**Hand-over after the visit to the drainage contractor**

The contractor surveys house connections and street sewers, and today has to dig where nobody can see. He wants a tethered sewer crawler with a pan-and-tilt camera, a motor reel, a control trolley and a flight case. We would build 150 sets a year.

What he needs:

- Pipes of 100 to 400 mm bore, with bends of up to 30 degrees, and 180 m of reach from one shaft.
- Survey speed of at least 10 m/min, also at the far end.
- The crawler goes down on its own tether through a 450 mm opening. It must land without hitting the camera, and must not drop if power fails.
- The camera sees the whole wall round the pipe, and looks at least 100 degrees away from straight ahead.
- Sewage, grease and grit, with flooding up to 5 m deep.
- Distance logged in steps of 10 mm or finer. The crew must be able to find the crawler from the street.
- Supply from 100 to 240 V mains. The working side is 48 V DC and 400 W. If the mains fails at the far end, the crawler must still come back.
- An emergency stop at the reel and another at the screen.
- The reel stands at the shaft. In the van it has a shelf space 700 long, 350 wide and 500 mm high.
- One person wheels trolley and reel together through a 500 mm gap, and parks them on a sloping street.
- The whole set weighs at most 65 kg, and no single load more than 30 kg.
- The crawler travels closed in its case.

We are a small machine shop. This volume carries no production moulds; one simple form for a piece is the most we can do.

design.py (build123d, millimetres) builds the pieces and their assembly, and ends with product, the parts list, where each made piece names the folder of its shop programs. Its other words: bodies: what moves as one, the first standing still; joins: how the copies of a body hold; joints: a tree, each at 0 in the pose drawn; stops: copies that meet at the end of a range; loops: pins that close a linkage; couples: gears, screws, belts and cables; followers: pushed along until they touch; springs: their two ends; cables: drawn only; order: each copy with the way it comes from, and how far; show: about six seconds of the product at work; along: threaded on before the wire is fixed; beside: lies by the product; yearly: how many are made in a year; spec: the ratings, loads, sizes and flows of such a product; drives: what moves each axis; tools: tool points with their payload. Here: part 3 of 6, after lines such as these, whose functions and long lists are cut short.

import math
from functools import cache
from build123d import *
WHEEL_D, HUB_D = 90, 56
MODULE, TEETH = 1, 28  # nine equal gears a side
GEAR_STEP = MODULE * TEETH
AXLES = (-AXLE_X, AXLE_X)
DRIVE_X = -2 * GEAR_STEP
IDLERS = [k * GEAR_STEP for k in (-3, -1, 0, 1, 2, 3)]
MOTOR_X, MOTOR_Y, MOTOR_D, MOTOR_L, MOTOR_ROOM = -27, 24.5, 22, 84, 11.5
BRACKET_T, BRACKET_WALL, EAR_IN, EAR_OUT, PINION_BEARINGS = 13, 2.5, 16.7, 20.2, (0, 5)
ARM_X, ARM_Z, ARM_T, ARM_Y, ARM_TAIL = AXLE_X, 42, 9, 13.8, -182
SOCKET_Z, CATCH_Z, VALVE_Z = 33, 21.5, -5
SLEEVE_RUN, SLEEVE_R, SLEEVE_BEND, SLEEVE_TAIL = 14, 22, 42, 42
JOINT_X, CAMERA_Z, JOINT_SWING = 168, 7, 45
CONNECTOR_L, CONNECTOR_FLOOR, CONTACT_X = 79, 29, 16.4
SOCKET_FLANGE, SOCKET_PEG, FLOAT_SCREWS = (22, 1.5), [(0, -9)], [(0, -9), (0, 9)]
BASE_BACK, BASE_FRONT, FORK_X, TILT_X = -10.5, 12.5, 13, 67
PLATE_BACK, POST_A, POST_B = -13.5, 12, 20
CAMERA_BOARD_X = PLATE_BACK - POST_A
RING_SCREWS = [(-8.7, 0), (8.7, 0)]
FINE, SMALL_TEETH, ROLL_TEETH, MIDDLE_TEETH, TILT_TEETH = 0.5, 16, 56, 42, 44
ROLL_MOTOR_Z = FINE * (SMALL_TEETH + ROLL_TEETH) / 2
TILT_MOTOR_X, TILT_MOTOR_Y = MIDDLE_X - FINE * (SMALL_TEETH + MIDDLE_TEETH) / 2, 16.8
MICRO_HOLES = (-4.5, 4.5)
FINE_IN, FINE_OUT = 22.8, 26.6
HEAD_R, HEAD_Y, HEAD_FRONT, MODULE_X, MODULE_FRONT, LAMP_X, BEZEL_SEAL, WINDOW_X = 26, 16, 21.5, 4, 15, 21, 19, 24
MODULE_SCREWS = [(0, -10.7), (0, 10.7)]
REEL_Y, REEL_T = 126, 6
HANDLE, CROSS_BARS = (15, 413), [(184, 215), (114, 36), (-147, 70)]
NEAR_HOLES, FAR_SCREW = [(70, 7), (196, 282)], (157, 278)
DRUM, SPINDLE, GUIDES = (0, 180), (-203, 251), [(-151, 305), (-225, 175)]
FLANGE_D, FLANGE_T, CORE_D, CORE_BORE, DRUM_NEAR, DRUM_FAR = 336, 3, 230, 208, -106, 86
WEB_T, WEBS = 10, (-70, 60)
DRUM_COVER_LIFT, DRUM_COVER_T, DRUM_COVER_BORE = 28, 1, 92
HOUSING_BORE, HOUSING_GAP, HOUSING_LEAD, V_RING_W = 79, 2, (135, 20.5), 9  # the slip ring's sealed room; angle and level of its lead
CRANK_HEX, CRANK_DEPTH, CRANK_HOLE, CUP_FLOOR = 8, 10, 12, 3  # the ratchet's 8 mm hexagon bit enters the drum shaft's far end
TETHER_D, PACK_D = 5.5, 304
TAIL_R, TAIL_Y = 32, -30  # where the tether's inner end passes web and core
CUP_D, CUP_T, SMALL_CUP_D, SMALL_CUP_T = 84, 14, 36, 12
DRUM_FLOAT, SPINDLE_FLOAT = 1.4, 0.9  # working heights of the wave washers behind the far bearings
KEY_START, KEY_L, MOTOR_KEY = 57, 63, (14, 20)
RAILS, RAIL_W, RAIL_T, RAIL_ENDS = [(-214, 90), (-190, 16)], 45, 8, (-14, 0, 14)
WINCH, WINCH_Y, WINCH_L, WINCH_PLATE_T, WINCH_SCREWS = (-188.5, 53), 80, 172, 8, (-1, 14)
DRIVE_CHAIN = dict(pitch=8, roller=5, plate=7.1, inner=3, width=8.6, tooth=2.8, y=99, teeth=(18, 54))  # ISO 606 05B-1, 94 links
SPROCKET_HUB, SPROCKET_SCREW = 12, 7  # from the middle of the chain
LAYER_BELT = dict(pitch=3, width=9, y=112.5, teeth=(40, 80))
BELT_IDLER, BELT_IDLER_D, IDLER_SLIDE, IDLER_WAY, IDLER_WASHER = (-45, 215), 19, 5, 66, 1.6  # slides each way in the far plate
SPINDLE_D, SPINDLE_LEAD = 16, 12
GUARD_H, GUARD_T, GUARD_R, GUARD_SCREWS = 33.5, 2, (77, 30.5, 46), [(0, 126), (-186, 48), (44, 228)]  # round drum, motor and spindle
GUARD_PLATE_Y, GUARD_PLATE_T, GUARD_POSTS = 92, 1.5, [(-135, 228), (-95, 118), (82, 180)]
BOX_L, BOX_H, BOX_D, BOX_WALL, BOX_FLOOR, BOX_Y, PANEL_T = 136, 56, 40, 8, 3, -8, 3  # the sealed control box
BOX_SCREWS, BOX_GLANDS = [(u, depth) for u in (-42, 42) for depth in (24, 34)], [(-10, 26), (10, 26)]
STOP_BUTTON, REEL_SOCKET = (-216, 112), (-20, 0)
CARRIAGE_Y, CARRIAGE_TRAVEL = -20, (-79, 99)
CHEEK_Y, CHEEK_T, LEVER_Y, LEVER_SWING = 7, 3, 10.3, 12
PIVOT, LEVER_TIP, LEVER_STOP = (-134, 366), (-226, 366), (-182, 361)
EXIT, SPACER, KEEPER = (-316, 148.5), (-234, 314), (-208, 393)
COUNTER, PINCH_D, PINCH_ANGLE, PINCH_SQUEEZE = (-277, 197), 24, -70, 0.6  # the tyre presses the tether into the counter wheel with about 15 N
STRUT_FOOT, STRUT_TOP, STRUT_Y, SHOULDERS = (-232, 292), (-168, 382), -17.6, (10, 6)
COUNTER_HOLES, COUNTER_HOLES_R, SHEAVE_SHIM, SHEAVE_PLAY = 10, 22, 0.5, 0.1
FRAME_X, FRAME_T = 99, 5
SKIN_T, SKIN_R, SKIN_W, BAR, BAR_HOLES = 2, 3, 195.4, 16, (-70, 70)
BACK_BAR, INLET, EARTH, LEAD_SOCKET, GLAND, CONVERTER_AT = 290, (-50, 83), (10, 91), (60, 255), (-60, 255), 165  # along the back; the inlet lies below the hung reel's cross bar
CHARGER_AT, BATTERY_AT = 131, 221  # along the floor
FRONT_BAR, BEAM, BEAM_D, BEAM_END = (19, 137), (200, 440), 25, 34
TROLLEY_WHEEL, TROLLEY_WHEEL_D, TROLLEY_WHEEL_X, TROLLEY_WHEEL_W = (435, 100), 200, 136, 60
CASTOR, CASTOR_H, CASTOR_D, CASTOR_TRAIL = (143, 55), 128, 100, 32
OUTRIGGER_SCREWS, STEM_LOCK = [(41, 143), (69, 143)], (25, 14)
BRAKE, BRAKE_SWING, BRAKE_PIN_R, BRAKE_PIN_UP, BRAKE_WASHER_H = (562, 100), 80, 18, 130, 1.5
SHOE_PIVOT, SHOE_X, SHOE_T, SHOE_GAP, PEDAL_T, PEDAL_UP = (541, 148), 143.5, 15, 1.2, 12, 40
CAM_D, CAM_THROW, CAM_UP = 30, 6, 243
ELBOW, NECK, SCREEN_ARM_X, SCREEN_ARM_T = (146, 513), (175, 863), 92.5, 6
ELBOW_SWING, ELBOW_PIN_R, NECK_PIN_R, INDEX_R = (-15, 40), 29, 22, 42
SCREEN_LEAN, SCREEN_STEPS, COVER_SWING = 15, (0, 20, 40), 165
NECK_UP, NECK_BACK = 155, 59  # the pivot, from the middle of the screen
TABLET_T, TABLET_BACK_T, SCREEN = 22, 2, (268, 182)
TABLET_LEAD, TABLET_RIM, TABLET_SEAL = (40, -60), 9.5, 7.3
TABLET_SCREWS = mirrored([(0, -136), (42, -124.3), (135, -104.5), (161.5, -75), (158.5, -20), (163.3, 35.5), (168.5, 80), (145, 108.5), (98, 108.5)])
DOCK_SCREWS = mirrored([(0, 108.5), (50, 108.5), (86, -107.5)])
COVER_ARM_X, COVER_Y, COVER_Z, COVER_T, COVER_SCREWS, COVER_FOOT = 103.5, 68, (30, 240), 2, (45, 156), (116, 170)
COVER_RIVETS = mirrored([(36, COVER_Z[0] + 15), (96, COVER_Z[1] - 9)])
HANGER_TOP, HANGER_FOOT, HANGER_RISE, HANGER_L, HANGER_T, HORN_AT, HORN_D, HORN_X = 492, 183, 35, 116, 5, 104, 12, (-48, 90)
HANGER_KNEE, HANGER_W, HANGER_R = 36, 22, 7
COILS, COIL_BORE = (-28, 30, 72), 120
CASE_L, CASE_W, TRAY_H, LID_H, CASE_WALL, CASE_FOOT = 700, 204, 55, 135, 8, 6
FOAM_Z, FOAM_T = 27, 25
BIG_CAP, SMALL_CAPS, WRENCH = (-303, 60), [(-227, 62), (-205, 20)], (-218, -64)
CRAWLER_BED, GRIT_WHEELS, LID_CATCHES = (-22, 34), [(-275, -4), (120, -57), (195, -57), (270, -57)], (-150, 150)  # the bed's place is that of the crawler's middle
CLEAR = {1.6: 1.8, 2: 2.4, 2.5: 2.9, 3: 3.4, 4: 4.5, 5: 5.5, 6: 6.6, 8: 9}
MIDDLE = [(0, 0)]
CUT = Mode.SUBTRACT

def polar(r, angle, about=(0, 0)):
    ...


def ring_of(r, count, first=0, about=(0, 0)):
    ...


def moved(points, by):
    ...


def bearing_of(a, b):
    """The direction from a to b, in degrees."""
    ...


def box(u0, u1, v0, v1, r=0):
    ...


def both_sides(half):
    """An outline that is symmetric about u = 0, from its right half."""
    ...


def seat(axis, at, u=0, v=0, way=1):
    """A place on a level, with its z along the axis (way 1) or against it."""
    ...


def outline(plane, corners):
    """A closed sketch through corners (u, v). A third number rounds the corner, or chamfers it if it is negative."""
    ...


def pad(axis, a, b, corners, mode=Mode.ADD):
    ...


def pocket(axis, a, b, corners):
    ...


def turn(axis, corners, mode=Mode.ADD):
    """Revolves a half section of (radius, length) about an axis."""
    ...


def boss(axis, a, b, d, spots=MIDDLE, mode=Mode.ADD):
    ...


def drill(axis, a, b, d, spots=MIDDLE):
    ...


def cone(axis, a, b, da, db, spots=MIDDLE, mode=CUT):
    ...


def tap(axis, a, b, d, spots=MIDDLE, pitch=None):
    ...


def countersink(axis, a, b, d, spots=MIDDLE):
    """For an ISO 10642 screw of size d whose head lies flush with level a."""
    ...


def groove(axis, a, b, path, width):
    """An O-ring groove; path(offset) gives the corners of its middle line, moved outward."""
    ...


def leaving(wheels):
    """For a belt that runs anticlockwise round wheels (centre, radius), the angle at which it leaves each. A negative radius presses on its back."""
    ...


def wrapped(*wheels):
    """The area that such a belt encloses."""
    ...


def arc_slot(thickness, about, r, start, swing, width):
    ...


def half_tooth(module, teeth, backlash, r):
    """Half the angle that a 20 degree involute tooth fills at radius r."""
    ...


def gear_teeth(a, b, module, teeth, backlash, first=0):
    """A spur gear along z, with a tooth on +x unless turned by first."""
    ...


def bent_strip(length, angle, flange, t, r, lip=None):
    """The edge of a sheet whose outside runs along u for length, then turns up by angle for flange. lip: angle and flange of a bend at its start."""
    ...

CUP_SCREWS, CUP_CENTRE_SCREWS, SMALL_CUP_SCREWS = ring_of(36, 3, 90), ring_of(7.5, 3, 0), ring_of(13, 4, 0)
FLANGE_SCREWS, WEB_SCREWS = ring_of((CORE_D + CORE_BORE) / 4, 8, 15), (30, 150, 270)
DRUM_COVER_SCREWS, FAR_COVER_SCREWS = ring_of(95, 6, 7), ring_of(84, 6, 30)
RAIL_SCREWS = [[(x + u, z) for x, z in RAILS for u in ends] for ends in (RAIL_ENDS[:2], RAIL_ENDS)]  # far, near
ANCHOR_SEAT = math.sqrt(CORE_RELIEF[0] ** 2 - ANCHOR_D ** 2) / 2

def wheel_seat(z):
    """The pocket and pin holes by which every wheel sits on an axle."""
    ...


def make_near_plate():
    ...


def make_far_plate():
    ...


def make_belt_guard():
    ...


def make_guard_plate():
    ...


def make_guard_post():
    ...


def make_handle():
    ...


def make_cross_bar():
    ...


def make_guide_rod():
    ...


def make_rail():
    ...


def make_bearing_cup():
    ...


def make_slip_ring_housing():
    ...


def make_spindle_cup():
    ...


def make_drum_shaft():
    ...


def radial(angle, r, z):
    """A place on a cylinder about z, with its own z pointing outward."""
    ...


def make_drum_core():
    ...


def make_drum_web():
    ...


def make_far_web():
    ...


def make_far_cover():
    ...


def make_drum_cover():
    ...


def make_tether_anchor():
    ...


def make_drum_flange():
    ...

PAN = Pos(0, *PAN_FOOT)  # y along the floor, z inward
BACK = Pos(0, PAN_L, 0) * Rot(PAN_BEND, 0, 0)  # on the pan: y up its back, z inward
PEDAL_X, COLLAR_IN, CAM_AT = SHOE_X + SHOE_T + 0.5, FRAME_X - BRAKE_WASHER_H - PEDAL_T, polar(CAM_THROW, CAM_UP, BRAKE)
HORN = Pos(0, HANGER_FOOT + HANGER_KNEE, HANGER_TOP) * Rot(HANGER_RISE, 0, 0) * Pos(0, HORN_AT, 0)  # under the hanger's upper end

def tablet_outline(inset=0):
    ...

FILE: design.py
def make_tablet_back():
    with BuildPart() as back:
        pad("Z", 0, TABLET_BACK_T, tablet_outline())
        drill("Z", 0, TABLET_BACK_T, CLEAR[3], TABLET_SCREWS + DOCK_SCREWS)
        drill("Z", 0, TABLET_BACK_T, 8, [TABLET_LEAD])
    return back.part


def make_bumper():
    with BuildPart() as bumper:
        pad("Z", 0, 20, [(0, 0, 18), (0, -42), (8, -42, 4), (8, 8, 26), (-42, 8, 4), (-42, 0)])
    return bumper.part


def make_cover():
    low, top = COVER_Z
    with BuildPart() as cover:
        pad("Z", 0, COVER_T, both_sides([(182, low, 20), (172, 150, 600), (179, top, 24), (26, top, 12), (0, top - 18, 24)]))
        drill("Z", 0, COVER_T, CLEAR[3], [(s * (COVER_ARM_X + SCREEN_ARM_T / 2), z) for s in (-1, 1) for z in COVER_SCREWS])
        drill("Z", 0, COVER_T, 4.1, COVER_RIVETS)
    return cover.part


def make_cover_arm():
    back, low = COVER_Y + COVER_T, COVER_Z[0] - 0.5
    with BuildPart() as arm:
        pad("Z", 0, SCREEN_ARM_T, [(-30, -30, 29), (20, -30, 40), (92, -6, 25), (90, 60, 100), (back + 11, 190, 6), (back, 190), (back, low), (-30, low, 29)])
        drill("Z", 0, SCREEN_ARM_T, 8.2)
        arc_slot(SCREEN_ARM_T, (0, 0), NECK_PIN_R, 90 - COVER_SWING, COVER_SWING, 5.2)
        tap("X", back, back + 7, 3, [(z, SCREEN_ARM_T / 2) for z in COVER_SCREWS])
    return arm.part


def make_hanger_clamp():
    top = HANGER_TOP - BEAM[1]
    with BuildPart() as clamp:
        pad("Z", -10, 10, [(-19, -19, 18), (19, -19, 18), (15, top, 2), (-19, top, 6)])
        drill("Z", -10, 10, BEAM_D + 0.2)
        tap("Y", top, top - 14, 6)
        drill("X", 0, 20, 6)  # for its set screw
    return clamp.part


def make_hanger():
    with BuildPart() as hanger:
        pad("X", -HANGER_W / 2, HANGER_W / 2, bent_strip(HANGER_KNEE, HANGER_RISE, HANGER_L, HANGER_T, HANGER_R))
        drill("Z", 0, HANGER_T, CLEAR[6], [(0, BEAM[0] - HANGER_FOOT)])
        with Locations(Pos(0, HANGER_KNEE, 0) * Rot(HANGER_RISE, 0, 0)):
            drill("Z", 0, HANGER_T, CLEAR[5], [(0, HORN_AT)])
    return hanger.part


def make_horn():
    with BuildPart() as horn:
        boss("X", *HORN_X, HORN_D)
        drill("Z", -HORN_D, HORN_D, 5)
    return horn.part


# ---- What lies in the case

def make_foam_insert():
    x, y = CASE_L / 2 - CASE_WALL, CASE_W / 2 - CASE_WALL
    with BuildPart() as foam:
        pad("Z", 0, FOAM_T, box(-x, x, -y, y, 1))
        pocket("Z", 0, FOAM_T, moved(box(-154, 154, -52, 52, 4), CRAWLER_BED))  # the crawler stands here, with a wheel in each corner
        pocket("Z", 0, FOAM_T, moved(box(182, 342, -24, 24, 10), CRAWLER_BED))  # room under its camera
        pocket("Z", 0, FOAM_T, moved(box(-102, 102, -12, 12, 8), WRENCH))
        drill("Z", 0, FOAM_T, 60.4, [BIG_CAP])
        drill("Z", 0, FOAM_T, 28.4, SMALL_CAPS)
        drill("Z", 0, FOAM_T, 66, GRIT_WHEELS)
    return foam.part


def make_camera_guard():
    with BuildPart() as cap:  # its O-ring grips the cap of a camera that is taken off
        turn("Z", [(27.55, 0, -0.8), (30, 0), (30, 28, -2), (0, 28), (0, 25), (27.55, 25), (27.55, 6), (28.7, 6), (28.7, 4), (27.55, 4)])
    return cap.part


def make_socket_guard():
    with BuildPart() as cap:  # screws on the socket's M22 x 1
        turn("Z", [(0, 0), (14, 0, -1), (14, 30, -1), (11, 30), (11, 21), (11.2, 21), (11.2, 18), (10.5, 18), (10.5, 14), (0, 14)])
    return cap.part


def make_grit_wheel():
    with BuildPart() as wheel:  # the 65 mm wheel, drawn over its grit and tapered to run in 100 mm pipe; it takes an M6 x 16 screw
        turn("Z", [(0, 10), (15, 10), (15, 0, -0.5), (32.5, 0, -1), (32.5, 10.5, 3), (13, 22), (0, 22)])
        wheel_seat(10)
        countersink("Z", 22, 10, 6)
    return wheel.part


# ---- Standard parts and bought units

@cache
def tube(outside, bore, length):
    with BuildPart() as part:
        boss("Z", 0, length, outside)
        if bore:
            drill("Z", 0, length, bore)
    return part.part


def hexagon(a, b, flats, mode=Mode.ADD):
    pad("Z", a, b, ring_of(flats / math.sqrt(3), 6), mode)


@cache
def screw(kind, d, length):
    """ISO 4762 cap, 7380 button, 10642 countersunk or 4026 set screw."""
    r, tip = d / 2, [(0, -length), (d / 2, -length, -0.12 * d)]
    cap = {1.6: 3, 2: 3.8, 2.5: 4.5, 3: 5.5, 4: 7, 5: 8.5, 6: 10, 8: 13}[d] / 2
    head, top, key = {"cap": ([(r, 0), (cap, 0), (cap, d, -0.1 * d), (0, d)], d, 0.8), "button": ([(r, 0), (0.95 * d, 0), (0.95 * d, 0.1 * d), (0.7 * d, 0.4 * d), (0.4 * d, 0.55 * d), (0, 0.55 * d)], 0.55 * d, 0.62),
                      "sunk": ([(r, -0.62 * d), (1.12 * d, 0), (0, 0)], 0, 0.64), "set": ([(r, 0), (0, 0)], 0, 0.5)}[kind]
    with BuildPart() as part:
        turn("Z", tip + head)
        hexagon(top - 0.4 * d, top, key * d, CUT)
    return part.part


@cache
def dowel(d, length):
    with BuildPart() as pin:
        turn("Z", [(0, 0), (d / 2, 0, -0.1 * d), (d / 2, length, -0.1 * d), (0, length)])
    return pin.part


def pull_dowel(d, length):
    with BuildPart() as pin:
        add(dowel(d, length))
        drill("Z", length - 6, length, 3)
    return pin.part


def wave_washer(outside, bore, t, height, waves=3):
    rise = (height - t) / 2
    edge = lambda r: Edge.make_spline([(*polar(r, a), rise * (1 + math.cos(math.radians(waves * a)))) for a in (30 * k / waves for k in range(12 * waves))], periodic=True)
    with BuildPart() as washer:
        extrude(Face.make_surface_from_curves(edge(bore / 2), edge(outside / 2)), t, dir=(0, 0, 1))
    return washer.part


def spring_pin(d, length):
    with BuildPart() as pin:
        turn("Z", [(0.3 * d, 0), (d / 2, 0, -0.1 * d), (d / 2, length, -0.1 * d), (0.3 * d, length)])
        pocket("Z", 0, length, box(0, d, -0.06 * d, 0.06 * d))
    return pin.part


@cache
def bearing_ring(bore, outside, width, which):
    race = bore + 0.32 * (outside - bore)
    a, b = (bore, race) if which == "inner" else (race + 0.4, outside)
    first, second = (-0.2, 0) if which == "inner" else (0, -0.3)
    with BuildPart() as ring:
        turn("Z", [(a / 2, 0, first), (b / 2, 0, second), (b / 2, width, second), (a / 2, width, first)])
    return ring.part


def o_ring(bore, cord):
    with BuildPart() as ring:
        Torus((bore + cord) / 2, cord / 2)
    return ring.part


def laid_o_ring(path, cord):
    """An O-ring as it lies in a groove."""
    line = outline(Plane.XY, path(0)).wire()
    with BuildPart() as ring:
        with BuildSketch(Plane(line @ 0, z_dir=line % 0)):
            Circle(cord / 2)
        sweep(path=line)
    return ring.part


@cache
def shaft_seal(d, outside, width):
    r, o, lip = d / 2, outside / 2, d / 2 - 0.6
    with BuildPart() as seal:  # dust lip at z = 0; the pressure lip within is drawn unstretched
        turn("Z", [(r, 0), (o, 0, -0.3), (o, width, -0.3), (o - 1.2, width), (o - 1.2, 1.4), (r + 1.6, 1.4), (r + 1.6, width - 0.3), (r, width - 0.3), (lip, width - 0.8), (lip, width - 1.6), (r + 0.4, 1.4), (r, 0.6)])
    return seal.part


def circlip(outside, bore, t):
    with BuildPart() as clip:
        boss("Z", 0, t, outside)
        drill("Z", 0, t, bore)
        pocket("Z", 0, t, box(-outside, 0, -1.2, 1.2))
    return clip.part


def lugged_circlip(groove_d, t, wide, lug, gap):
    """DIN 471, with its two lugs and plier holes."""
    inner, across = groove_d / 2, (gap + lug) / 2
    with BuildPart() as clip:
        with BuildSketch() as flat:
            with Locations((0, 0.2 * wide)):
                Circle(inner + 0.8 * wide)
            with Locations((-across, -0.6 * inner), (across, -0.6 * inner)):
                Rectangle(lug, inner + lug, align=(Align.CENTER, Align.MAX))
            Circle(inner + lug, mode=Mode.INTERSECT)
            Circle(inner, mode=CUT)
            Rectangle(gap, inner + 2 * lug, align=(Align.CENTER, Align.MAX), mode=CUT)
            fillet(flat.vertices(), 0.15 * wide)
            down = math.sqrt((inner + lug / 2) ** 2 - across ** 2)
            with Locations((-across, -down), (across, -down)):
                Circle(lug / 4, mode=CUT)
        extrude(amount=t)
    return clip.part


def rivet(d, grip):
    """A round-head rivet, as set."""
    r, head, high = d / 2, 0.875 * d, 0.6 * d
    with BuildPart() as part:
        with BuildSketch(Plane.XZ):
            with BuildLine():
                TangentArc((0, high), (head, 0), tangent=(1, 0))
                Polyline((head, 0), (r, 0), (r, -grip), (head, -grip))
                TangentArc((0, -grip - high), (head, -grip), tangent=(1, 0))
                Line((0, -grip - high), (0, high))
            make_face()
        revolve(axis=Axis.Z)
    return part.part


def parallel_key(b, length, form="A"):
    with BuildPart() as key:
        half = b / 2 - 0.015  # h9
        pad("X", 0, b, box(-half, half, -length / 2, length / 2, half if form == "A" else 0))
    return key.part


@cache
def lock_nut():
    with BuildPart() as nut:
        hexagon(0, 6.8, 13)
        cone("Z", 6.8, 9.2, 12.2, 10.4, mode=Mode.ADD)
        drill("Z", 0, 9.2, 8)
    return nut.part


def wing_nut():
    with BuildPart() as nut:
        cone("Z", 0, 10.4, 16, 13, mode=Mode.ADD)
        pad("Y", -1.8, 1.8, both_sides([(6, 2), (20, 10, 3), (20, 20, 4), (11, 20, 4), (5, 10)]))
        drill("Z", 0, 20, 8)
    return nut.part


def standoff(d, flats, length, stud):
    with BuildPart() as post:
        hexagon(0, length, flats)
        boss("Z", -stud, 0, d)
        drill("Z", length - min(length - 0.5, 6), length, d)
    return post.part


def gear_motor(d, length, boss_d, holes, thread, depth, shaft):
    """The case of a planetary gear motor: face at z = 0, body below."""
    with BuildPart() as case:
        turn("Z", [(shaft / 2 + 0.03, 1), (boss_d / 2, 1), (boss_d / 2, 0), (d / 2, 0, -0.4), (d / 2, -0.44 * length), (d / 2 - 0.5, -0.45 * length), (d / 2, -0.46 * length), (d / 2, -length, -0.6), (0, -length),
                   (0, -10.1), (shaft / 2 + 0.03, -10.1)])
        drill("Z", 0, -depth, thread, holes)
    return case.part


@cache
def motor_shaft(d, length, flat, inside=10):
    with BuildPart() as shaft:
        turn("Z", [(0, -inside), (d / 2, -inside), (d / 2, length, -0.06 * d), (0, length)])
        pocket("Z", 2, length, box(flat, d, -d, d))
    return shaft.part


def reel_motor_shaft():
    with BuildPart() as shaft:
        turn("Z", [(0, -10), (6, -10), (6, 38, -0.7), (0, 38)])
        pocket("X", 3.5, 6, box(-2, 2, MOTOR_KEY[0], sum(MOTOR_KEY), 2))
    return shaft.part


def micro_motor():
    with BuildPart() as case:
        boss("Z", -32, -9, 12)
        pad("Z", -32, -9, box(-6, 6, -5, 5), Mode.INTERSECT)
        pad("Z", -9, 0, box(-6, 6, -5, 5, 0.6))
        pad("Z", -28, -27, box(-6, 6, -5, 5, 0.6))  # encoder board
        boss("Z", 0, 0.8, 4)
        drill("Z", -3.1, 0.8, 3.06)
        drill("Z", -2.2, 0, 1.6, [(u, 0) for u in MICRO_HOLES])
    return case.part


def camera_pinion():
    with BuildPart() as pinion:
        gear_teeth(0, FINE_OUT - FINE_IN, FINE, SMALL_TEETH, 0.05, 180 / SMALL_TEETH)
        add(motor_shaft(3.04, 10, 1.02, 3).moved(Pos(0, 0, -4)), mode=CUT)
    return pinion.part


def bevel_gear(teeth, mate, bore, hub, back, first):
    """Straight bevel gear with its apex at the origin and its hub toward -z; the first gap lies first degrees from +x."""
    r, h, inner = MODULE * teeth / 2, MODULE * mate / 2, 0.7
    slant = math.hypot(r, h)
    at = lambda out, k=1: (k * (r + out * h / slant), k * (out * r / slant - h))
    virtual = teeth * slant / h
    flank = []
    for out in (-1.25, -0.5, 0, 0.6, 1.3):
        radius = MODULE * virtual / 2 + out
        angle = math.radians(180 / virtual - half_tooth(MODULE, virtual, 0.12, radius))
        flank.append((radius * math.sin(angle), radius * math.cos(angle) - MODULE * virtual / 2))
    toe, heel = ([(at(out, k)[0], k * w, at(out, k)[1]) for w, out in flank + [(-w, out) for w, out in flank[::-1]]] for k in (inner - 0.05, 1.05))
    gap = Solid(Shell([Face(Wire.make_polygon(side)) for side in (toe, heel, *([toe[k - 1], toe[k], heel[k], heel[k - 1]] for k in range(len(toe))))]))
    with BuildPart() as gear:
        turn("Z", [(bore / 2, -back, -bore / 20), (hub / 2, -back), (hub / 2, at(-1.8)[1]), at(-1.8), at(1), at(1, inner), at(-1.8, inner), (bore / 2, at(-1.8, inner)[1])])
        with PolarLocations(0, teeth, first):
            add(gap, mode=CUT)
        if teeth < mate:
            pad("Z", -back, at(-1.8, inner)[1], box(2.02, bore / 2 + 0.2, -1.6, 1.6))  # the flat of its D bore
            turn("Z", box(hub / 2 - 1, 5.8, PINION_BEARINGS[1] + 5 - back, at(-1.8)[1]))  # the shoulder for its bearings
    return gear.part


def turned_unit(corners):
    with BuildPart() as unit:
        turn("Z", corners)
    return unit.part


def block_unit(corners, height, holes=(), d=3):
    with BuildPart() as unit:
        pad("Z", 0, height, corners)
        if holes:
            drill("Z", 0, 6, d, holes)
    return unit.part


def catch_ball():
    with BuildPart() as ball:
        Sphere(2.5)
    return ball.part


def air_valve():
    with BuildPart() as valve:
        boss("Z", -9, 11, 8)
        hexagon(0, 3, 12)
        drill("Z", -9, 11, 2.5)
    return valve.part


def entry_gland():
    with BuildPart() as gland:  # its seat, with the O-ring, is at z = 0
        turn("Z", [(0, -3.6), (3, -3.6, -0.4), (3, 0), (3.5, 0), (3.5, 10, 0.8), (0, 10)])
        hexagon(0, 3, 8)
        hexagon(5, 9, 8)
        turn("Z", [(0, -3.6), (2.3, -3.6), (1.52, -2, 2), (1.52, 10), (0, 10)], CUT)
    return gland.part


def contact_insert(d, length, key):
    with BuildPart() as insert:
        boss("Z", 0, length, d)
        pocket("Z", 0, length, box(key[0] - 0.05, d, -1.53, 1.53))
    return insert.part

def camera_socket():
    length, (flange, t) = CONNECTOR_FLOOR - CONTACT_X, SOCKET_FLANGE
    with BuildPart() as socket:
        turn("Z", [(0.5, 0), (6.46, 0), (6.46, length - t), (flange / 2, length - t), (flange / 2, length), (5.05, length, -0.8), (5.05, 5), (0.5, 5)])
        boss("Z", length - t - 2.5, length - t, 2, SOCKET_PEG)
    return socket.part


def camera_plug():
    with BuildPart() as plug:  # it floats 0.5 each way on two shoulder screws, and ends 1 short of the socket's floor
        turn("Z", [(0, -8.9), (4.96, -8.9, -1), (4.96, 0), (0, 0)])
        pad("Z", 0, 1.5, box(-6.5, 6.5, -13, 13, 4))
        drill("Z", 0, 1.5, 4, FLOAT_SCREWS)
    return plug.part


def bend_sleeve():
    with BuildPart() as sleeve:
        with BuildLine(Plane.XZ) as path:
            straight = Line((0, -8), (0, SLEEVE_RUN - 8))
            bend = JernArc(straight @ 1, (0, 1), SLEEVE_R, SLEEVE_BEND)
            Line(bend @ 1, bend @ 1 + (bend % 1) * SLEEVE_TAIL)
        with BuildSketch(Plane.XY.offset(-8)):
            Circle(4.95)
            Circle(3.2, mode=CUT)
        sweep(path=path.wire())
    return sleeve.part


def capsule_slip_ring():
    with BuildPart() as stator:
        turn("Z", [(0, -3.5), (6.2, -3.5), (6.2, -1.5), (11, -1.5), (11, 0), (6.2, 0), (6.2, 18), (3.55, 18), (3.55, 8), (0, 8)])
        drill("Z", -1.5, 0, 2.2, RING_SCREWS)
    return stator.part


def camera_module():
    with BuildPart() as module:
        turn("Z", [(0, 0), (12.4, 0), (12.4, 2), (8, 2), (8, MODULE_FRONT - MODULE_X), (4.03, MODULE_FRONT - MODULE_X), (4.03, 4), (0, 4)])
        drill("Z", 0, 2, CLEAR[1.6], MODULE_SCREWS)
    return module.part


def pulley_r(belt, which):
    return belt["teeth"][which] * belt["pitch"] / (2 * math.pi) - 0.12 * belt["pitch"]


def pulley(belt, which, bore, hub, keyway, screw_z):
    """A flanged HTD pulley; the belt runs from z = 0 up. hub: diameter, from, to; keyway: width, depth."""
    r, w = pulley_r(belt, which), belt["width"]
    with BuildPart() as wheel:
        with BuildSketch(Plane.XY.offset(-0.5)):
            Circle(r)
            with PolarLocations(r - 0.1 * belt["pitch"], belt["teeth"][which]):
                Circle(0.3 * belt["pitch"], mode=CUT)
        extrude(amount=w + 1)
        boss("Z", -1.5, -0.5, 2 * r + 5)
        boss("Z", w + 0.5, w + 1.5, 2 * r + 5)
        if hub:
            boss("Z", hub[1], hub[2], hub[0])
        drill("Z", -20, 40, bore)
        if keyway:
            pocket("Z", -20, 40, box(0, bore / 2 + keyway[1], -keyway[0] / 2, keyway[0] / 2))
        drill("X", 0, -r if keyway else r, 4, [(0, screw_z)])
    return wheel.part


def layering_belt():
    thickness = 0.35 * LAYER_BELT["pitch"]
    wheels = [(DRUM, pulley_r(LAYER_BELT, 0)), (BELT_IDLER, -BELT_IDLER_D / 2 - thickness), (SPINDLE, pulley_r(LAYER_BELT, 1))]
    with BuildPart() as loop:  # its teeth are left off
        for out, mode in ((thickness, Mode.ADD), (0, CUT)):
            extrude(wrapped(*((centre, r + out) for centre, r in wheels)), LAYER_BELT["width"], dir=(0, 0, 1), mode=mode)
    return loop.part


def idler_stud():
    with BuildPart() as stud:  # its collar's seat is at z = 0; a key holds it while its nut is tightened
        turn("Z", [(0, -12.2), (7.5, -12.2), (7.5, -11.1), (5.5, -11.1), (5.5, -1.1), (7.5, -1.1), (7.5, 0), (4, 0), (4, 20, -0.8), (0, 20)])
        hexagon(16, 20, 4, CUT)
    return stud.part


def sprocket_r(which):
    return DRIVE_CHAIN["pitch"] / 2 / math.sin(math.pi / DRIVE_CHAIN["teeth"][which])


def sprocket(which, bore, hub, keyway):
    """With a gap on +x and its teeth about z = 0; their flanks are straight."""
    r, half, seat_r = sprocket_r(which), DRIVE_CHAIN["tooth"] / 2, DRIVE_CHAIN["roller"] / 2 + 0.03
    with BuildPart() as wheel:
        with BuildSketch(Plane.XY.offset(-half)):
            Circle(r + 1.7)
            with PolarLocations(r, DRIVE_CHAIN["teeth"][which]):
                Circle(seat_r, mode=CUT)
                Polygon(polar(seat_r, 118), polar(seat_r, -118), (2, -3.9), (2, 3.9), align=None, mode=CUT)
        extrude(amount=2 * half)
        boss("Z", half, SPROCKET_HUB, hub)
        drill("Z", -half, SPROCKET_HUB, bore)
        pocket("Z", -half, SPROCKET_HUB, box(0, bore / 2 + keyway[1], -keyway[0] / 2, keyway[0] / 2))
        drill("X", 0, -hub / 2, 4, [(0, SPROCKET_SCREW)])
    return wheel.part


def drive_chain():
    wheels, inner, half = [(WINCH, sprocket_r(0)), (DRUM, sprocket_r(1))], DRIVE_CHAIN["inner"] / 2, DRIVE_CHAIN["width"] / 2
    angles, seated = leaving(wheels), []
    for k, (centre, r) in enumerate(wheels):
        step, first, wrap = 360 / DRIVE_CHAIN["teeth"][k], angles[k - 1], (angles[k] - angles[k - 1]) % 360
        seated.append([polar(r, n * step, centre) for n in range(round(first / step), round((first + wrap) / step) + 1)])
    spans = [(a[-1], b[0], round(math.dist(a[-1], b[0]) / DRIVE_CHAIN["pitch"])) for a, b in (seated, seated[::-1])]
    free = [polar(math.dist(a, b) * n / links, bearing_of(a, b), a) for a, b, links in spans for n in range(1, links)]
    with BuildPart() as chain:  # each side's plates are drawn as one band
        for s, mode in ((1, Mode.ADD), (-1, CUT)):
            extrude(wrapped(*((centre, r + s * DRIVE_CHAIN["plate"] / 2) for centre, r in wheels)), half, both=True, mode=mode)
        drill("Z", -inner, inner, 2 * FLANGE_D, [DRUM])
        boss("Z", -inner, inner, DRIVE_CHAIN["roller"], seated[0] + seated[1] + free)
    return chain.part


def brake_release():
    with BuildPart() as lever:  # a stirrup on the motor's brake, which stays open only while a hand presses it
        boss("Z", -4, 4, 62)
        drill("Z", -4, 4, 58)
        pocket("Z", -4, 4, box(5, 40, -40, 40))
        for s in (1, -1):
            boss("Y", s * 28.5, s * 30, 4)
        turn("X", [(0, -30), (2.5, -30), (2.5, -40), (6, -40, 2), (6, -49, 3), (0, -49)])
    return lever.part


def v_ring():
    r = CUP_D / 2 - 0.9  # stretched on its seat; the lip is drawn 0.4 into the face that it presses on
    return turned_unit([(r, 0), (r + 4.5, 0), (r + 6, 5.5), (r + 1.8, 5.5), (r + 6.2, V_RING_W - 0.6), (r + 5.8, V_RING_W + 0.4), (r, 6.8)])


def reversing_spindle():
    near, far, r, start = SMALL_CUP_T - REEL_Y, REEL_Y + REEL_T - SPINDLE_FLOAT, SPINDLE_D / 2, -108
    zigzag = [((-1) ** k * (r + 1), start + k * SPINDLE_LEAD / 2) for k in range(33)]
    with BuildPart() as spindle:
        boss("Z", near + 2, 98, SPINDLE_D)
        pocket("Y", -r, r, moved(zigzag, (0, -1.3)) + moved(zigzag[::-1], (0, 1.3)))  # the crossing grooves
        turn("Z", [(0, near - 5), (4.003, near - 5, -0.4), (4.003, near), (5.2, near), (5.2, near + 2), (6, near + 2), (6, 98), (5, 98), (5, far), (4.003, far), (4.003, far + 5, -0.4), (0, far + 5)])
    return spindle.part


def spindle_nut():
    with BuildPart() as nut:
        pad("Z", -14, 14, box(-11, 11, -11, 11, 7))
        boss("Z", -CHEEK_Y, CHEEK_Y, 30)
        drill("Z", -14, 14, SPINDLE_D + 0.1)
    return nut.part


def tether_pack():
    turns = round((DRUM_FAR - DRUM_NEAR) / 6)
    step, r = (DRUM_FAR - DRUM_NEAR - 0.4) / turns, PACK_D / 2
    with BuildPart() as pack:
        with BuildSketch(Plane.XZ):
            with Locations(((CORE_D / 2 + r - 2) / 2, (DRUM_NEAR + DRUM_FAR) / 2)):
                Rectangle(r - 2 - CORE_D / 2, turns * step)
            with Locations(*((r - TETHER_D / 2, DRUM_NEAR + 0.2 + (k + 0.5) * step) for k in range(turns))):
                Circle(TETHER_D / 2)
        revolve(axis=Axis.Z)
    return pack.part


def drum_slip_ring(which):
    with BuildPart() as ring:
        if which == "rotor":
            turn("Z", [(10, 1), (17, 1), (17, 1.9), (15, 1.9), (15, 28.1), (18, 28.1), (18, 36), (10, 36)])
            drill("X", 0, -18, 4, [(0, 32)])
        else:
            turn("Z", [(15.05, 2), (27, 2), (27, 28, -1), (15.05, 28)])
            pad("Z", 2, 4, box(-6, 6, -38.5, -25, 2))  # its forked torque arm rides on a screw's tip
            pocket("Z", 2, 4, box(-2.1, 2.1, -42, -33.9, 2.1))
    return ring.part


def strut_part(which):
    """A small gas spring along x, from its foot eye to its top eye; z = 0 is its middle plane."""
    length, off = math.dist(STRUT_FOOT, STRUT_TOP), -STRUT_Y
    eye, reach, shoulder = (0, off - CHEEK_Y - CHEEK_T, SHOULDERS[0]) if which == "case" else (length, off - LEVER_Y - CHEEK_T, SHOULDERS[1])
    with BuildPart() as part:
        boss("Z", 0.1 - reach, shoulder - reach - 0.1, 18 if which == "case" else 8, [(eye, 0)])
        if which == "case":
            boss("X", 2.5, 8, 3.5)
            boss("X", 8, 64, 8)
            drill("X", 20, 64, 3.06)
        else:
            boss("X", 48, length - 2.5, 3)
        drill("Z", -reach, shoulder, 4.06, [(eye, 0)])
    return part.part


def shoulder_screw(shoulder, d=3):
    r, head = (d + 1) / 2, (d + 4) / 2
    with BuildPart() as part:
        turn("Z", [(0, -d), (d / 2, -d, -0.1 * d), (d / 2, 0), (r, 0), (r, shoulder), (head, shoulder), (head, shoulder + d, -0.4), (0, shoulder + d)])
        hexagon(shoulder + d / 2, shoulder + d, 2, CUT)
    return part.part


def castor_part(which):
    wheel = [(-CASTOR_TRAIL, CASTOR_D / 2 - CASTOR_H)]
    with BuildPart() as part:  # its seat is at z = 0
        if which == "stem":
            turn("Z", [(0, -19), (9, -19), (9, -17.1), (6, -17.1), (6, -6.9), (20, -6.9), (20, -3), (12, 0), (5, 0), (5, 20, -1), (0, 20)])
        elif which == "fork":
            pad("X", -19, 19, [(24, -7, 3), (24, -30, 8), (-24, -90, 10), (-46, -80, 10), (-30, -7, 6)])
            pocket("X", -15, 15, box(-60, 30, -100, -17))
            drill("Z", -17, -7, 12.1)
            boss("X", -19, 19, 8, wheel)
            pad("X", -16, 16, [(-26, -15.5), (-44, -17, 8), (-62, -26), (-61, -29), (-43, -20.5, 6), (-26, -19.5)])  # its splash guard
        else:
            with Locations(seat("X", 0, *wheel[0])):
                add(turned_unit([(4.05, -14.8), (10, -14.8), (12, -6), (34, -6), (36, -13), (CASTOR_D / 2, -13, 9), (CASTOR_D / 2, 13, 9), (36, 13), (34, 6), (12, 6), (10, 14.8), (4.05, 14.8)]))
    return part.part


def trolley_wheel():
    r, w = TROLLEY_WHEEL_D / 2, TROLLEY_WHEEL_W
    return turned_unit([(10.05, 0), (18, 0), (20, 22), (68, 22), (72, 1), (r, 1, 10), (r, w / 2 - 1, 10), (r - 14, w / 2 - 1), (r - 14, w / 2 + 1), (r, w / 2 + 1, 10), (r, w - 1, 10), (72, w - 1),
                        (68, w - 22), (20, w - 22), (18, w), (10.05, w)])


def clamping_lever():
    with BuildPart() as lever:
        turn("Z", [(4, 0), (8, 0), (8, 5.5), (11, 5.5), (9.7, 31, 2), (0, 31), (0, 15), (4, 15)])
        pad("Y", -6.5, 6.5, [(0, 16), (23, 22, 30), (78, 38, 3), (78, 47, 3), (20, 31.5, 20), (0, 27)])
    return lever.part


def carriage_bolt():
    with BuildPart() as bolt:
        turn("Z", [(0, -45), (4, -45, -0.75), (4, -8), (3.6, -8), (3.6, 0), (10, 0), (5.5, 4.5, 9), (0, 4.5)])
        pad("Z", -5, 0, box(-4, 4, -4, 4))
    return bolt.part


def lead_coil():
    r = COIL_BORE / 2
    with BuildPart() as coil:
        with BuildSketch(Plane.XZ):
            with Locations((r + 15, 0)):
                Rectangle(25, 26)
                with GridLocations(6, 6.4, 5, 5):
                    Circle(3)
        revolve(axis=Axis.Z)
    return coil.part


def display():
    with BuildPart() as unit:
        pad("Z", -3, -0.3, box(0.2 - SCREEN[0] / 2, SCREEN[0] / 2 - 0.2, 0.2 - SCREEN[1] / 2, SCREEN[1] / 2 - 0.2, 3.2))
        pad("Z", -17, -3, box(-5 - SCREEN[0] / 2, SCREEN[0] / 2 + 5, -5 - SCREEN[1] / 2, SCREEN[1] / 2 + 5, 3))
    return unit.part


def joystick():
    with BuildPart() as unit:
        turn("Z", [(0, -17), (6, -17), (6, 0), (13, 0), (11, 5), (4, 8), (4, 14), (0, 14)])
        with Locations((0, 0, 33)):
            Sphere(23)
    return unit.part


def panel_nut(d, flats, t):
    with BuildPart() as nut:
        hexagon(0, t, flats)
        drill("Z", 0, t, d)
    return nut.part


def mains_inlet():
    return turned_unit([(0, -26), (17, -26, 2), (17, -7), (15, -7), (15, -4), (19, -4, -0.5), (19, 0), (13.5, 0), (13.5, 12), (11.5, 12), (11.5, 24), (0, 24)])  # with its cap on


def grommet(bore, hole, t):
    r, lip = hole / 2 + 0.3, hole / 2 + 1
    return turned_unit([(bore / 2, -1.5), (lip + 0.5, -1.5, 0.7), (lip + 0.5, 0), (r, 0), (r, t), (lip, t), (r - 0.2, t + 1.2), (bore / 2, t + 1.2)])


def cable_clip():
    with BuildPart() as clip:
        pad("Y", -4, 4, [(-4, 0), (9.5, 0, 2.5), (9.5, 5, 2.5), (4.5, 5, 2.4), (4.5, 2), (-4, 2)])
        drill("Y", -4, 4, 3, [(7, 2.5)])
        drill("Z", 0, 2, 3.2)
    return clip.part


def ring_terminal():
    with BuildPart() as terminal:
        boss("Z", 0, 0.8, 8.5)
        pad("Z", 0, 0.8, box(0, 8, -1.7, 1.7))
        boss("X", 7.8, 18.3, 4.9, [(0, 2)])
        drill("Z", 0, 0.8, 4.3)
    return terminal.part


def cable_gland(bore=4.1):
    with BuildPart() as gland:
        turn("Z", [(0, -6), (6, -6), (6, 7), (7.5, 7), (7.5, 19, 3.5), (0, 19)])
        hexagon(0, 4.6, 14)
        drill("Z", -6, 19, bore)
    return gland.part


def case_part(which):
    """The bought flight case: x along it, the tray's and the lid's lowest points at z = 0."""
    x, y, wall = CASE_L / 2, CASE_W / 2, CASE_WALL
    plan = lambda inset: box(inset - x, x - inset, inset - y, y - inset)
    with BuildPart() as part:
        if which == "tray":
            pad("Z", CASE_FOOT, TRAY_H, plan(0))
            pocket("Z", CASE_FOOT + 4, TRAY_H, plan(wall))
            for z in range(14, TRAY_H - 8, 8):
                groove("Z", z, z + 2, lambda out: plan(-out), 2)
        elif which == "lining":
            pad("Z", CASE_FOOT + 4, FOAM_Z, plan(wall))
        elif which == "edging":
            pad("Z", 0, LID_H, plan(0))
            pocket("Z", 0, LID_H - 1.5, plan(1.5))
            pocket("Z", 0, LID_H, plan(24))
            pocket("Y", -y, y, box(24 - x, x - 24, 20, LID_H - 24))
            pocket("X", -x, x, box(24 - y, y - 24, 20, LID_H - 24))
        elif which == "panels":
            pad("Z", 0, LID_H - 1.5, plan(1.5))
            pocket("Z", 0, LID_H - wall, plan(wall))
        elif which == "corner":  # about the case's corner, which fills +x, +y, +z
            pad("Z", -1.2, 40, box(-1.2, 42, -1.2, 42, 1))
            with Locations((11, 11, 17 - CASE_FOOT)):
                Sphere(17)
            pocket("Z", 0, 50, box(0, 50, 0, 50))
        elif which == "handle plate":
            pad("Z", 0, 2.5, box(-52, 52, -26, 26, 4))
            boss("Z", 2.5, 4, 7, [(u, v) for u in (-40, 10) for v in (-16, 16)])
        elif which == "strap plate":
            pad("Z", 0, 2, box(-16, 16, -22, 22, 3))
            pad("Y", -3, 3, box(-11, 11, 0, 7, 2))
            boss("Z", 2, 3.2, 5, [(u, v) for u in (-10, 10) for v in (-16, 16)])
        elif which == "catch":  # its bail hangs open; swung up, it reaches over the lid's hook
            pad("Z", 0, 1.5, box(-15, 15, -19, 19, 3))
            pad("Z", 1.5, 6, box(-9, 9, -17, 15, 2))
            pad("Z", 6, 8.5, box(-13, 13, -18, 12, 4))
            pocket("Z", 6, 8.5, box(-10.5, 10.5, -15.5, 9.5, 1.5))
        elif which == "hook":
            pad("Z", 0, 1.5, box(-13, 13, -7, 7, 2))
            pad("X", -9, 9, [(2, 1.5), (2, 6), (7, 6), (7, 8), (-2, 8), (-2, 1.5)])
        elif which == "handle":
            pad("Y", -11, 11, both_sides([(98, 0), (98, 5), (70, 5, 10), (45, 20, 30)]) + [(-76, 0), (-43, 13, 24), (43, 13, 24), (76, 0)])
        elif which == "strap":
            pad("Y", -27, 27, [(150, 0), (300, 0), (338, TRAY_H - FOAM_Z - FOAM_T), (352, TRAY_H - FOAM_Z - FOAM_T), (352, 6), (336, 7), (250, 16, 150), (150, 2)])
        elif which == "side strap":  # its buckle lies on the foam, and it hangs over the rim
            rim = TRAY_H - FOAM_Z - FOAM_T
            pad("X", 20, 74, [(-58, 0), (wall - y + 8, 0), (wall - y, rim), (-y, rim), (-y, -20), (-y - 2, -20), (-y - 2, rim + 4, 5), (-76, 9, 30), (-58, 2)])
            pad("Z", 0, 6, box(16, 78, -72, -56, 3))
    return part.part


def torque_wrench():
    with BuildPart() as wrench:
        turn("X", [(0, -100), (11, -100, 3), (11, 0), (7, 6), (7, 66), (11, 70), (11, 100, 3), (0, 100)])
    return wrench.part


# ---- Where things stand

CRAWLER = Pos(-5, -8, WHEEL_D / 2) * Rot(0, 0, 93.5)
REEL = Pos(481, -746, 0) * Rot(0, 0, -47)
TROLLEY = Pos(-368, 210, 0) * Rot(0, 0, 2)
TRAY = Pos(240, -136, 0) * Rot(0, 0, 74)
LID = Pos(612, 335, 0) * Rot(0, 0, -70)
SIDES = (CRAWLER, CRAWLER * Rot(180, 0, 0))
SOCKET = CRAWLER * seat("X", ARM_TAIL, 0, SOCKET_Z, -1)
JOINT = CRAWLER * Pos(JOINT_X, 0, CAMERA_Z)
CAMERA = JOINT * Pos(CONNECTOR_L, 0, 0)
HEAD, DECK = CAMERA * Pos(TILT_X, 0, 0), CAMERA * seat("X", CAMERA_BOARD_X, way=-1)
STUBS = [side * seat("Y", 0, x) for side in SIDES for x in AXLES]
MOTORS = [side * seat("X", MOTOR_X, MOTOR_Y, 0, -1) for side in SIDES]
BEVEL_RUN = MOTOR_X - DRIVE_X
BRACKETS = [side * seat("X", MOTOR_X - BRACKET_T, MOTOR_Y) for side in SIDES]
MICROS = [CAMERA * seat("X", PLATE_BACK, 0, ROLL_MOTOR_Z), CAMERA * seat("Y", TILT_MOTOR_Y, TILT_MOTOR_X) * Rot(0, 0, 90)]
CHEEKS = [CAMERA * seat("Y", 0, 0, 0, s) for s in (1, -1)]
REEL_OUT = REEL_Y + REEL_T
BARREL = REEL * seat("Y", 0, *DRUM)
SCREW_SHAFT = REEL * seat("Y", 0, *SPINDLE)
WINCH_AT = REEL * seat("Y", WINCH_Y, *WINCH)
CARRIAGE = REEL * Pos(0, CARRIAGE_Y, 0)
STRUT = CARRIAGE * seat("Y", STRUT_Y, *STRUT_FOOT, -1) * Rot(0, 0, bearing_of(STRUT_FOOT, STRUT_TOP))
SHEAVES = [(CARRIAGE * seat("Y", 0, *centre), room) for centre, room in ((COUNTER, CHEEK_Y), (EXIT, CHEEK_Y), (PIVOT, CHEEK_Y), (LEVER_TIP, LEVER_Y))]
IDLER_AT = REEL * seat("Y", REEL_Y - 2 * IDLER_WASHER, *BELT_IDLER)
HOUSING = BARREL * Pos(0, 0, -REEL_Y)
HOUSING_EXIT = HOUSING * radial(HOUSING_LEAD[0], CUP_D / 2, HOUSING_LEAD[1])
BOX = REEL * seat("X", RAILS[0][0] - RAIL_W / 2 + BOX_D, BOX_Y, RAILS[0][1] + (RAIL_T + BOX_H) / 2, -1) * Rot(0, 0, 180)
SOCKETS = [BOX * seat("Z", BOX_D + PANEL_T, *REEL_SOCKET, -1), TROLLEY * PAN * BACK * Pos(*LEAD_SOCKET)]
BUTTON = REEL * seat("Y", REEL_OUT, *STOP_BUTTON, -1)
FRAME_OUT = FRAME_X + FRAME_T
TOP = TROLLEY * Pos(0, *NECK)
HOLDER = TOP * Rot(-SCREEN_LEAN, 0, 0)
TABLET = HOLDER * Pos(0, -NECK_BACK, -NECK_UP) * Rot(90, 0, 0)
CASTORS = [TROLLEY * Pos(s * CASTOR[0], CASTOR[1], CASTOR_H) for s in (1, -1)]
UNITS = [TROLLEY * PAN * Pos(0, CHARGER_AT, SKIN_T), TROLLEY * PAN * Pos(0, BATTERY_AT, SKIN_T), TROLLEY * PAN * BACK * Pos(0, CONVERTER_AT, SKIN_T)]
HORN_AXIS = (HORN * Pos(0, 0, -HORN_D / 2)).position
CORNERS = [Pos(u * CASE_L / 2, v * CASE_W / 2) * Rot(0, 0, 90 * k) for k, (u, v) in enumerate(((-1, -1), (1, -1), (1, 1), (-1, 1)))]
DOWN = Rot(180, 0, 0)


def at_all(piece, places):
    return [place * piece for place in places]


def seats(frames, axis, at, spots=MIDDLE, way=1):
    return [frame * seat(axis, at, *p, way) for frame in (frames if isinstance(frames, (list, tuple)) else [frames]) for p in spots]


def paired(frame, axis, at, spots=MIDDLE):
    """Places on both sides of a frame's middle, pointing outward; the plus side comes first."""
    return [frame * seat(axis, s * at, *p, s) for s in (1, -1) for p in spots]


def flat_pair(frame, axis, at, t):
    """Two like plates of thickness t, their inner faces at plus and minus at."""
    return [frame * seat("X", x) for x in (at, -at - t)] if axis == "X" else [frame * seat("Y", y, way=-1) for y in (at + t, -at)]


COLLARS, CAMS, PEDALS, SHOES = ([place * Pos(*centre) * Rot(0, 0, angle) for place in flat_pair(TROLLEY, "X", x, t)] for x, t, centre, angle in (
    (COLLAR_IN, PEDAL_T, BRAKE, BRAKE_PIN_UP), (SHOE_X, SHOE_T, BRAKE, CAM_UP), (PEDAL_X, PEDAL_T, BRAKE, PEDAL_UP), (SHOE_X, SHOE_T, SHOE_PIVOT, 0)))
LEAD_COILS = [TROLLEY * seat("X", x, HORN_AXIS.Y, HORN_AXIS.Z + HORN_D / 2 - COIL_BORE / 2) for x in COILS]
STEM_LOCKS = [castor * radial(angle, *STEM_LOCK) for castor, angle in zip(CASTORS, (-45, -135))]
BOX_ENTRIES = paired(BOX, "X", BOX_L / 2, BOX_GLANDS)  # motor, slip ring, stop button, carriage

if __name__ == "__main__":
    inner_688, outer_688 = bearing_ring(8, 16, 5, "inner"), bearing_ring(8, 16, 5, "outer")
    drum_bearings = [BARREL * Pos(0, 0, z) for z in (CUP_T - REEL_Y - 7, REEL_OUT - DRUM_FLOAT)]
    spindle_bearings = [SCREW_SHAFT * Pos(0, 0, z) for z in (SMALL_CUP_T - REEL_Y - 5, REEL_OUT - SPINDLE_FLOAT)]
    winch_seats = [REEL * seat("Z", z + s * RAIL_T / 2, x + u, WINCH_Y + WINCH_PLATE_T / 2, s) for (x, z), s in zip(RAILS, (1, -1)) for u in WINCH_SCREWS]
    idlers = [side * seat("Y", 0, x) * Rot(0, 0, 180 / TEETH * (x // GEAR_STEP % 2)) for side in SIDES for x in IDLERS]
    pinion_bearings = [bracket * Pos(0, 0, z) for bracket in BRACKETS for z in PINION_BEARINGS]
    sheave_faces = [place for wheel, room in SHEAVES for place in paired(wheel, "Z", room - SHEAVE_PLAY - SHEAVE_SHIM)]
    assembly = Compound(children=[
        REEL * seat("Y", -REEL_Y, way=-1) * make_near_plate(),  # Near plate-1
        REEL * seat("Y", REEL_OUT, way=-1) * make_far_plate(),  # Far plate-1
        REEL * seat("Y", REEL_Y, *FAR_SCREW, -1) * screw("button", 5, 6),  # Far plate screw-1
        REEL * seat("Y", REEL_Y, way=-1) * make_belt_guard(),  # Belt guard-1
        *at_all(screw("button", 3, 6), seats(REEL, "Y", REEL_Y - GUARD_T, GUARD_SCREWS, -1)),  # Guard screw
        REEL * seat("Y", GUARD_PLATE_Y, way=-1) * make_guard_plate(),  # Guard plate-1
        *at_all(turned_unit([(0, 0), (1.5, 0), (1.5, 10, -0.35), (0, 10)]), seats(REEL, "Y", GUARD_PLATE_Y - GUARD_PLATE_T, GUARD_POSTS)),  # Guard stud
        *at_all(make_guard_post(), seats(REEL, "Y", (GUARD_PLATE_Y + REEL_Y - GUARD_T) / 2, GUARD_POSTS)),  # Guard post
        *at_all(screw("button", 3, 8), seats(REEL, "Y", REEL_Y, GUARD_POSTS)),  # Post screw
        REEL * seat("Y", 0, *HANDLE) * make_handle(),  # Handle-1
        *at_all(make_cross_bar(), seats(REEL, "Y", 0, CROSS_BARS)),  # Cross bar
        *at_all(screw("sunk", 6, 20), paired(REEL, "Y", REEL_OUT, [HANDLE, *CROSS_BARS])),  # Bar screw
        *at_all(make_guide_rod(), seats(REEL, "Y", 0, GUIDES)),  # Guide rod
        *at_all(screw("sunk", 5, 16), paired(REEL, "Y", REEL_OUT, GUIDES)),  # Rod screw
        *at_all(make_rail(), [REEL * Pos(x, 0, z) for x, z in RAILS]),  # Rail
        *at_all(screw("sunk", 4, 16), seats(REEL, "Y", REEL_OUT, RAIL_SCREWS[0]) + seats(REEL, "Y", -REEL_OUT, RAIL_SCREWS[1], -1)),  # Rail screw
        BARREL * Pos(0, 0, REEL_OUT + CUP_T) * DOWN * make_bearing_cup(),  # Bearing cup-1
        BARREL * Pos(0, 0, REEL_OUT + CUP_T) * DOWN * grommet(0, CRANK_HOLE, CUP_FLOOR),  # Crank plug-1
        HOUSING * make_slip_ring_housing(),  # Slip ring housing-1
        HOUSING_EXIT * DOWN * grommet(4, 8, (CUP_D - HOUSING_BORE) / 2),  # Housing grommet-1
        BARREL * Pos(0, 0, WEBS[0] - V_RING_W) * v_ring(),  # Drum seal-1
        *at_all(screw("sunk", 4, 12), seats(REEL, "Y", -REEL_OUT, moved(CUP_SCREWS[1:] + CUP_CENTRE_SCREWS, DRUM), -1) + seats(REEL, "Y", REEL_Y, moved(CUP_SCREWS, DRUM), -1)),  # Cup screw
        REEL * seat("Y", -REEL_OUT, *moved(CUP_SCREWS, DRUM)[0], -1) * screw("sunk", 4, 25),  # Torque screw-1
        *at_all(bearing_ring(15, 28, 7, "outer"), drum_bearings),  # Drum bearing outer
        *at_all(bearing_ring(15, 28, 7, "inner"), drum_bearings),  # Drum bearing inner
        drum_bearings[1] * Pos(0, 0, 7) * wave_washer(27.6, 23, 0.3, DRUM_FLOAT + 0.1),  # Drum wave washer-1
        *at_all(make_spindle_cup(), [SCREW_SHAFT * Pos(0, 0, -REEL_Y), SCREW_SHAFT * Pos(0, 0, REEL_OUT + SMALL_CUP_T) * DOWN]),  # Spindle cup
        *at_all(screw("sunk", 3, 12), [place for y in (-REEL_OUT, REEL_Y) for place in seats(REEL, "Y", y, moved(SMALL_CUP_SCREWS, SPINDLE), -1)]),  # Spindle cup screw
        *at_all(outer_688, spindle_bearings),  # Spindle bearing outer
        *at_all(inner_688, spindle_bearings),  # Spindle bearing inner
        spindle_bearings[1] * Pos(0, 0, 5) * wave_washer(15.6, 12.8, 0.2, SPINDLE_FLOAT + 0.1),  # Spindle wave washer-1
        BARREL * make_drum_shaft(),  # Drum shaft-1
        BARREL * Pos(6.5, 0, KEY_START + KEY_L / 2) * parallel_key(6, KEY_L),  # Drum key-1
        BARREL * make_drum_core(),  # Drum core-1
        BARREL * Pos(0, 0, WEBS[0]) * make_drum_web(),  # Drum web-1
        BARREL * Pos(0, 0, WEBS[1]) * make_far_web(),  # Far web-1
        BARREL * Pos(0, 0, WEBS[1] + WEB_T) * make_far_cover(),  # Far cover-1
        *at_all(screw("button", 3, 6), seats(BARREL, "Z", WEBS[1] + WEB_T + DRUM_COVER_T, FAR_COVER_SCREWS)),  # Far cover screw
        *at_all(standoff(3, 5.5, DRUM_COVER_LIFT, 6), seats(BARREL, "Z", WEBS[0], DRUM_COVER_SCREWS, -1)),  # Drum cover post
        BARREL * Pos(0, 0, WEBS[0] - DRUM_COVER_LIFT - DRUM_COVER_T) * make_drum_cover(),  # Drum cover-1
        *at_all(screw("button", 3, 6), seats(BARREL, "Z", WEBS[0] - DRUM_COVER_LIFT - DRUM_COVER_T, DRUM_COVER_SCREWS, -1)),  # Drum cover screw
        *at_all(screw("sunk", 5, 20), [BARREL * radial(a, CORE_D / 2, z + WEB_T / 2) for a in WEB_SCREWS for z in WEBS]),  # Web screw
        *at_all(make_drum_flange(), [BARREL * Pos(0, 0, DRUM_NEAR) * DOWN * Rot(0, 0, -30), BARREL * Pos(0, 0, DRUM_FAR)]),  # Drum flange
        *at_all(screw("sunk", 4, 10), seats(BARREL, "Z", DRUM_NEAR - FLANGE_T, FLANGE_SCREWS, -1) + seats(BARREL, "Z", DRUM_FAR + FLANGE_T, FLANGE_SCREWS)),  # Flange screw
        BARREL * tether_pack(),  # Tether-1
        BARREL * Pos(TAIL_R, 0, WEBS[0] + 1) * tube(11, TETHER_D, 8),  # Tether bush-1
        BARREL * radial(0, ANCHOR_SEAT, TAIL_Y) * make_tether_anchor(),  # Tether anchor-1
        BARREL * Pos(0, 0, CUP_T - REEL_Y) * drum_slip_ring("stator"),  # Drum slip ring stator-1
        BARREL * Pos(0, 0, CUP_T - REEL_Y) * drum_slip_ring("rotor"),  # Drum slip ring rotor-1
        BARREL * Pos(0, 0, DRIVE_CHAIN["y"]) * sprocket(1, 20, 40, (6, 2.8)),  # Drum sprocket-1
        BARREL * Pos(0, 0, LAYER_BELT["y"]) * pulley(LAYER_BELT, 0, 20, None, (6, 2.8), 4.5),  # Layering pulley-1
        REEL * seat("Y", DRIVE_CHAIN["y"], *WINCH) * sprocket(0, 12, 30, (4, 1.8)),  # Motor sprocket-1
        SCREW_SHAFT * Pos(0, 0, LAYER_BELT["y"]) * pulley(LAYER_BELT, 1, 10, (24, -10, -1.5), None, -6),  # Spindle pulley-1
        *at_all(screw("set", 4, 6), [*(BARREL * radial(180, 16, z) for z in (CUP_T - REEL_Y + 32, DRIVE_CHAIN["y"] + SPROCKET_SCREW, LAYER_BELT["y"] + 4.5)),
                                     WINCH_AT * radial(180, 12, DRIVE_CHAIN["y"] + SPROCKET_SCREW - WINCH_Y), SCREW_SHAFT * radial(0, 11, LAYER_BELT["y"] - 6)]),  # Hub screw
        REEL * seat("Y", DRIVE_CHAIN["y"], way=-1) * drive_chain(),  # Drive chain-1
        REEL * seat("Y", LAYER_BELT["y"] + LAYER_BELT["width"], way=-1) * layering_belt(),  # Layering belt-1
        IDLER_AT * idler_stud(),  # Belt idler stud-1
        IDLER_AT * turned_unit([(5.53, -11), (7.6, -11), (7.6, -11.6), (BELT_IDLER_D / 2, -11.6, -0.3), (BELT_IDLER_D / 2, -0.6, -0.3), (7.6, -0.6), (7.6, -1.2), (5.53, -1.2)]),  # Belt idler-1
        *at_all(tube(16, 8.4, IDLER_WASHER), [IDLER_AT * Pos(0, 0, z) for z in (0, IDLER_WASHER, 2 * IDLER_WASHER + REEL_T)]),  # Belt idler washer
        IDLER_AT * Pos(0, 0, 3 * IDLER_WASHER + REEL_T) * panel_nut(8, 13, 6.8),  # Belt idler nut-1
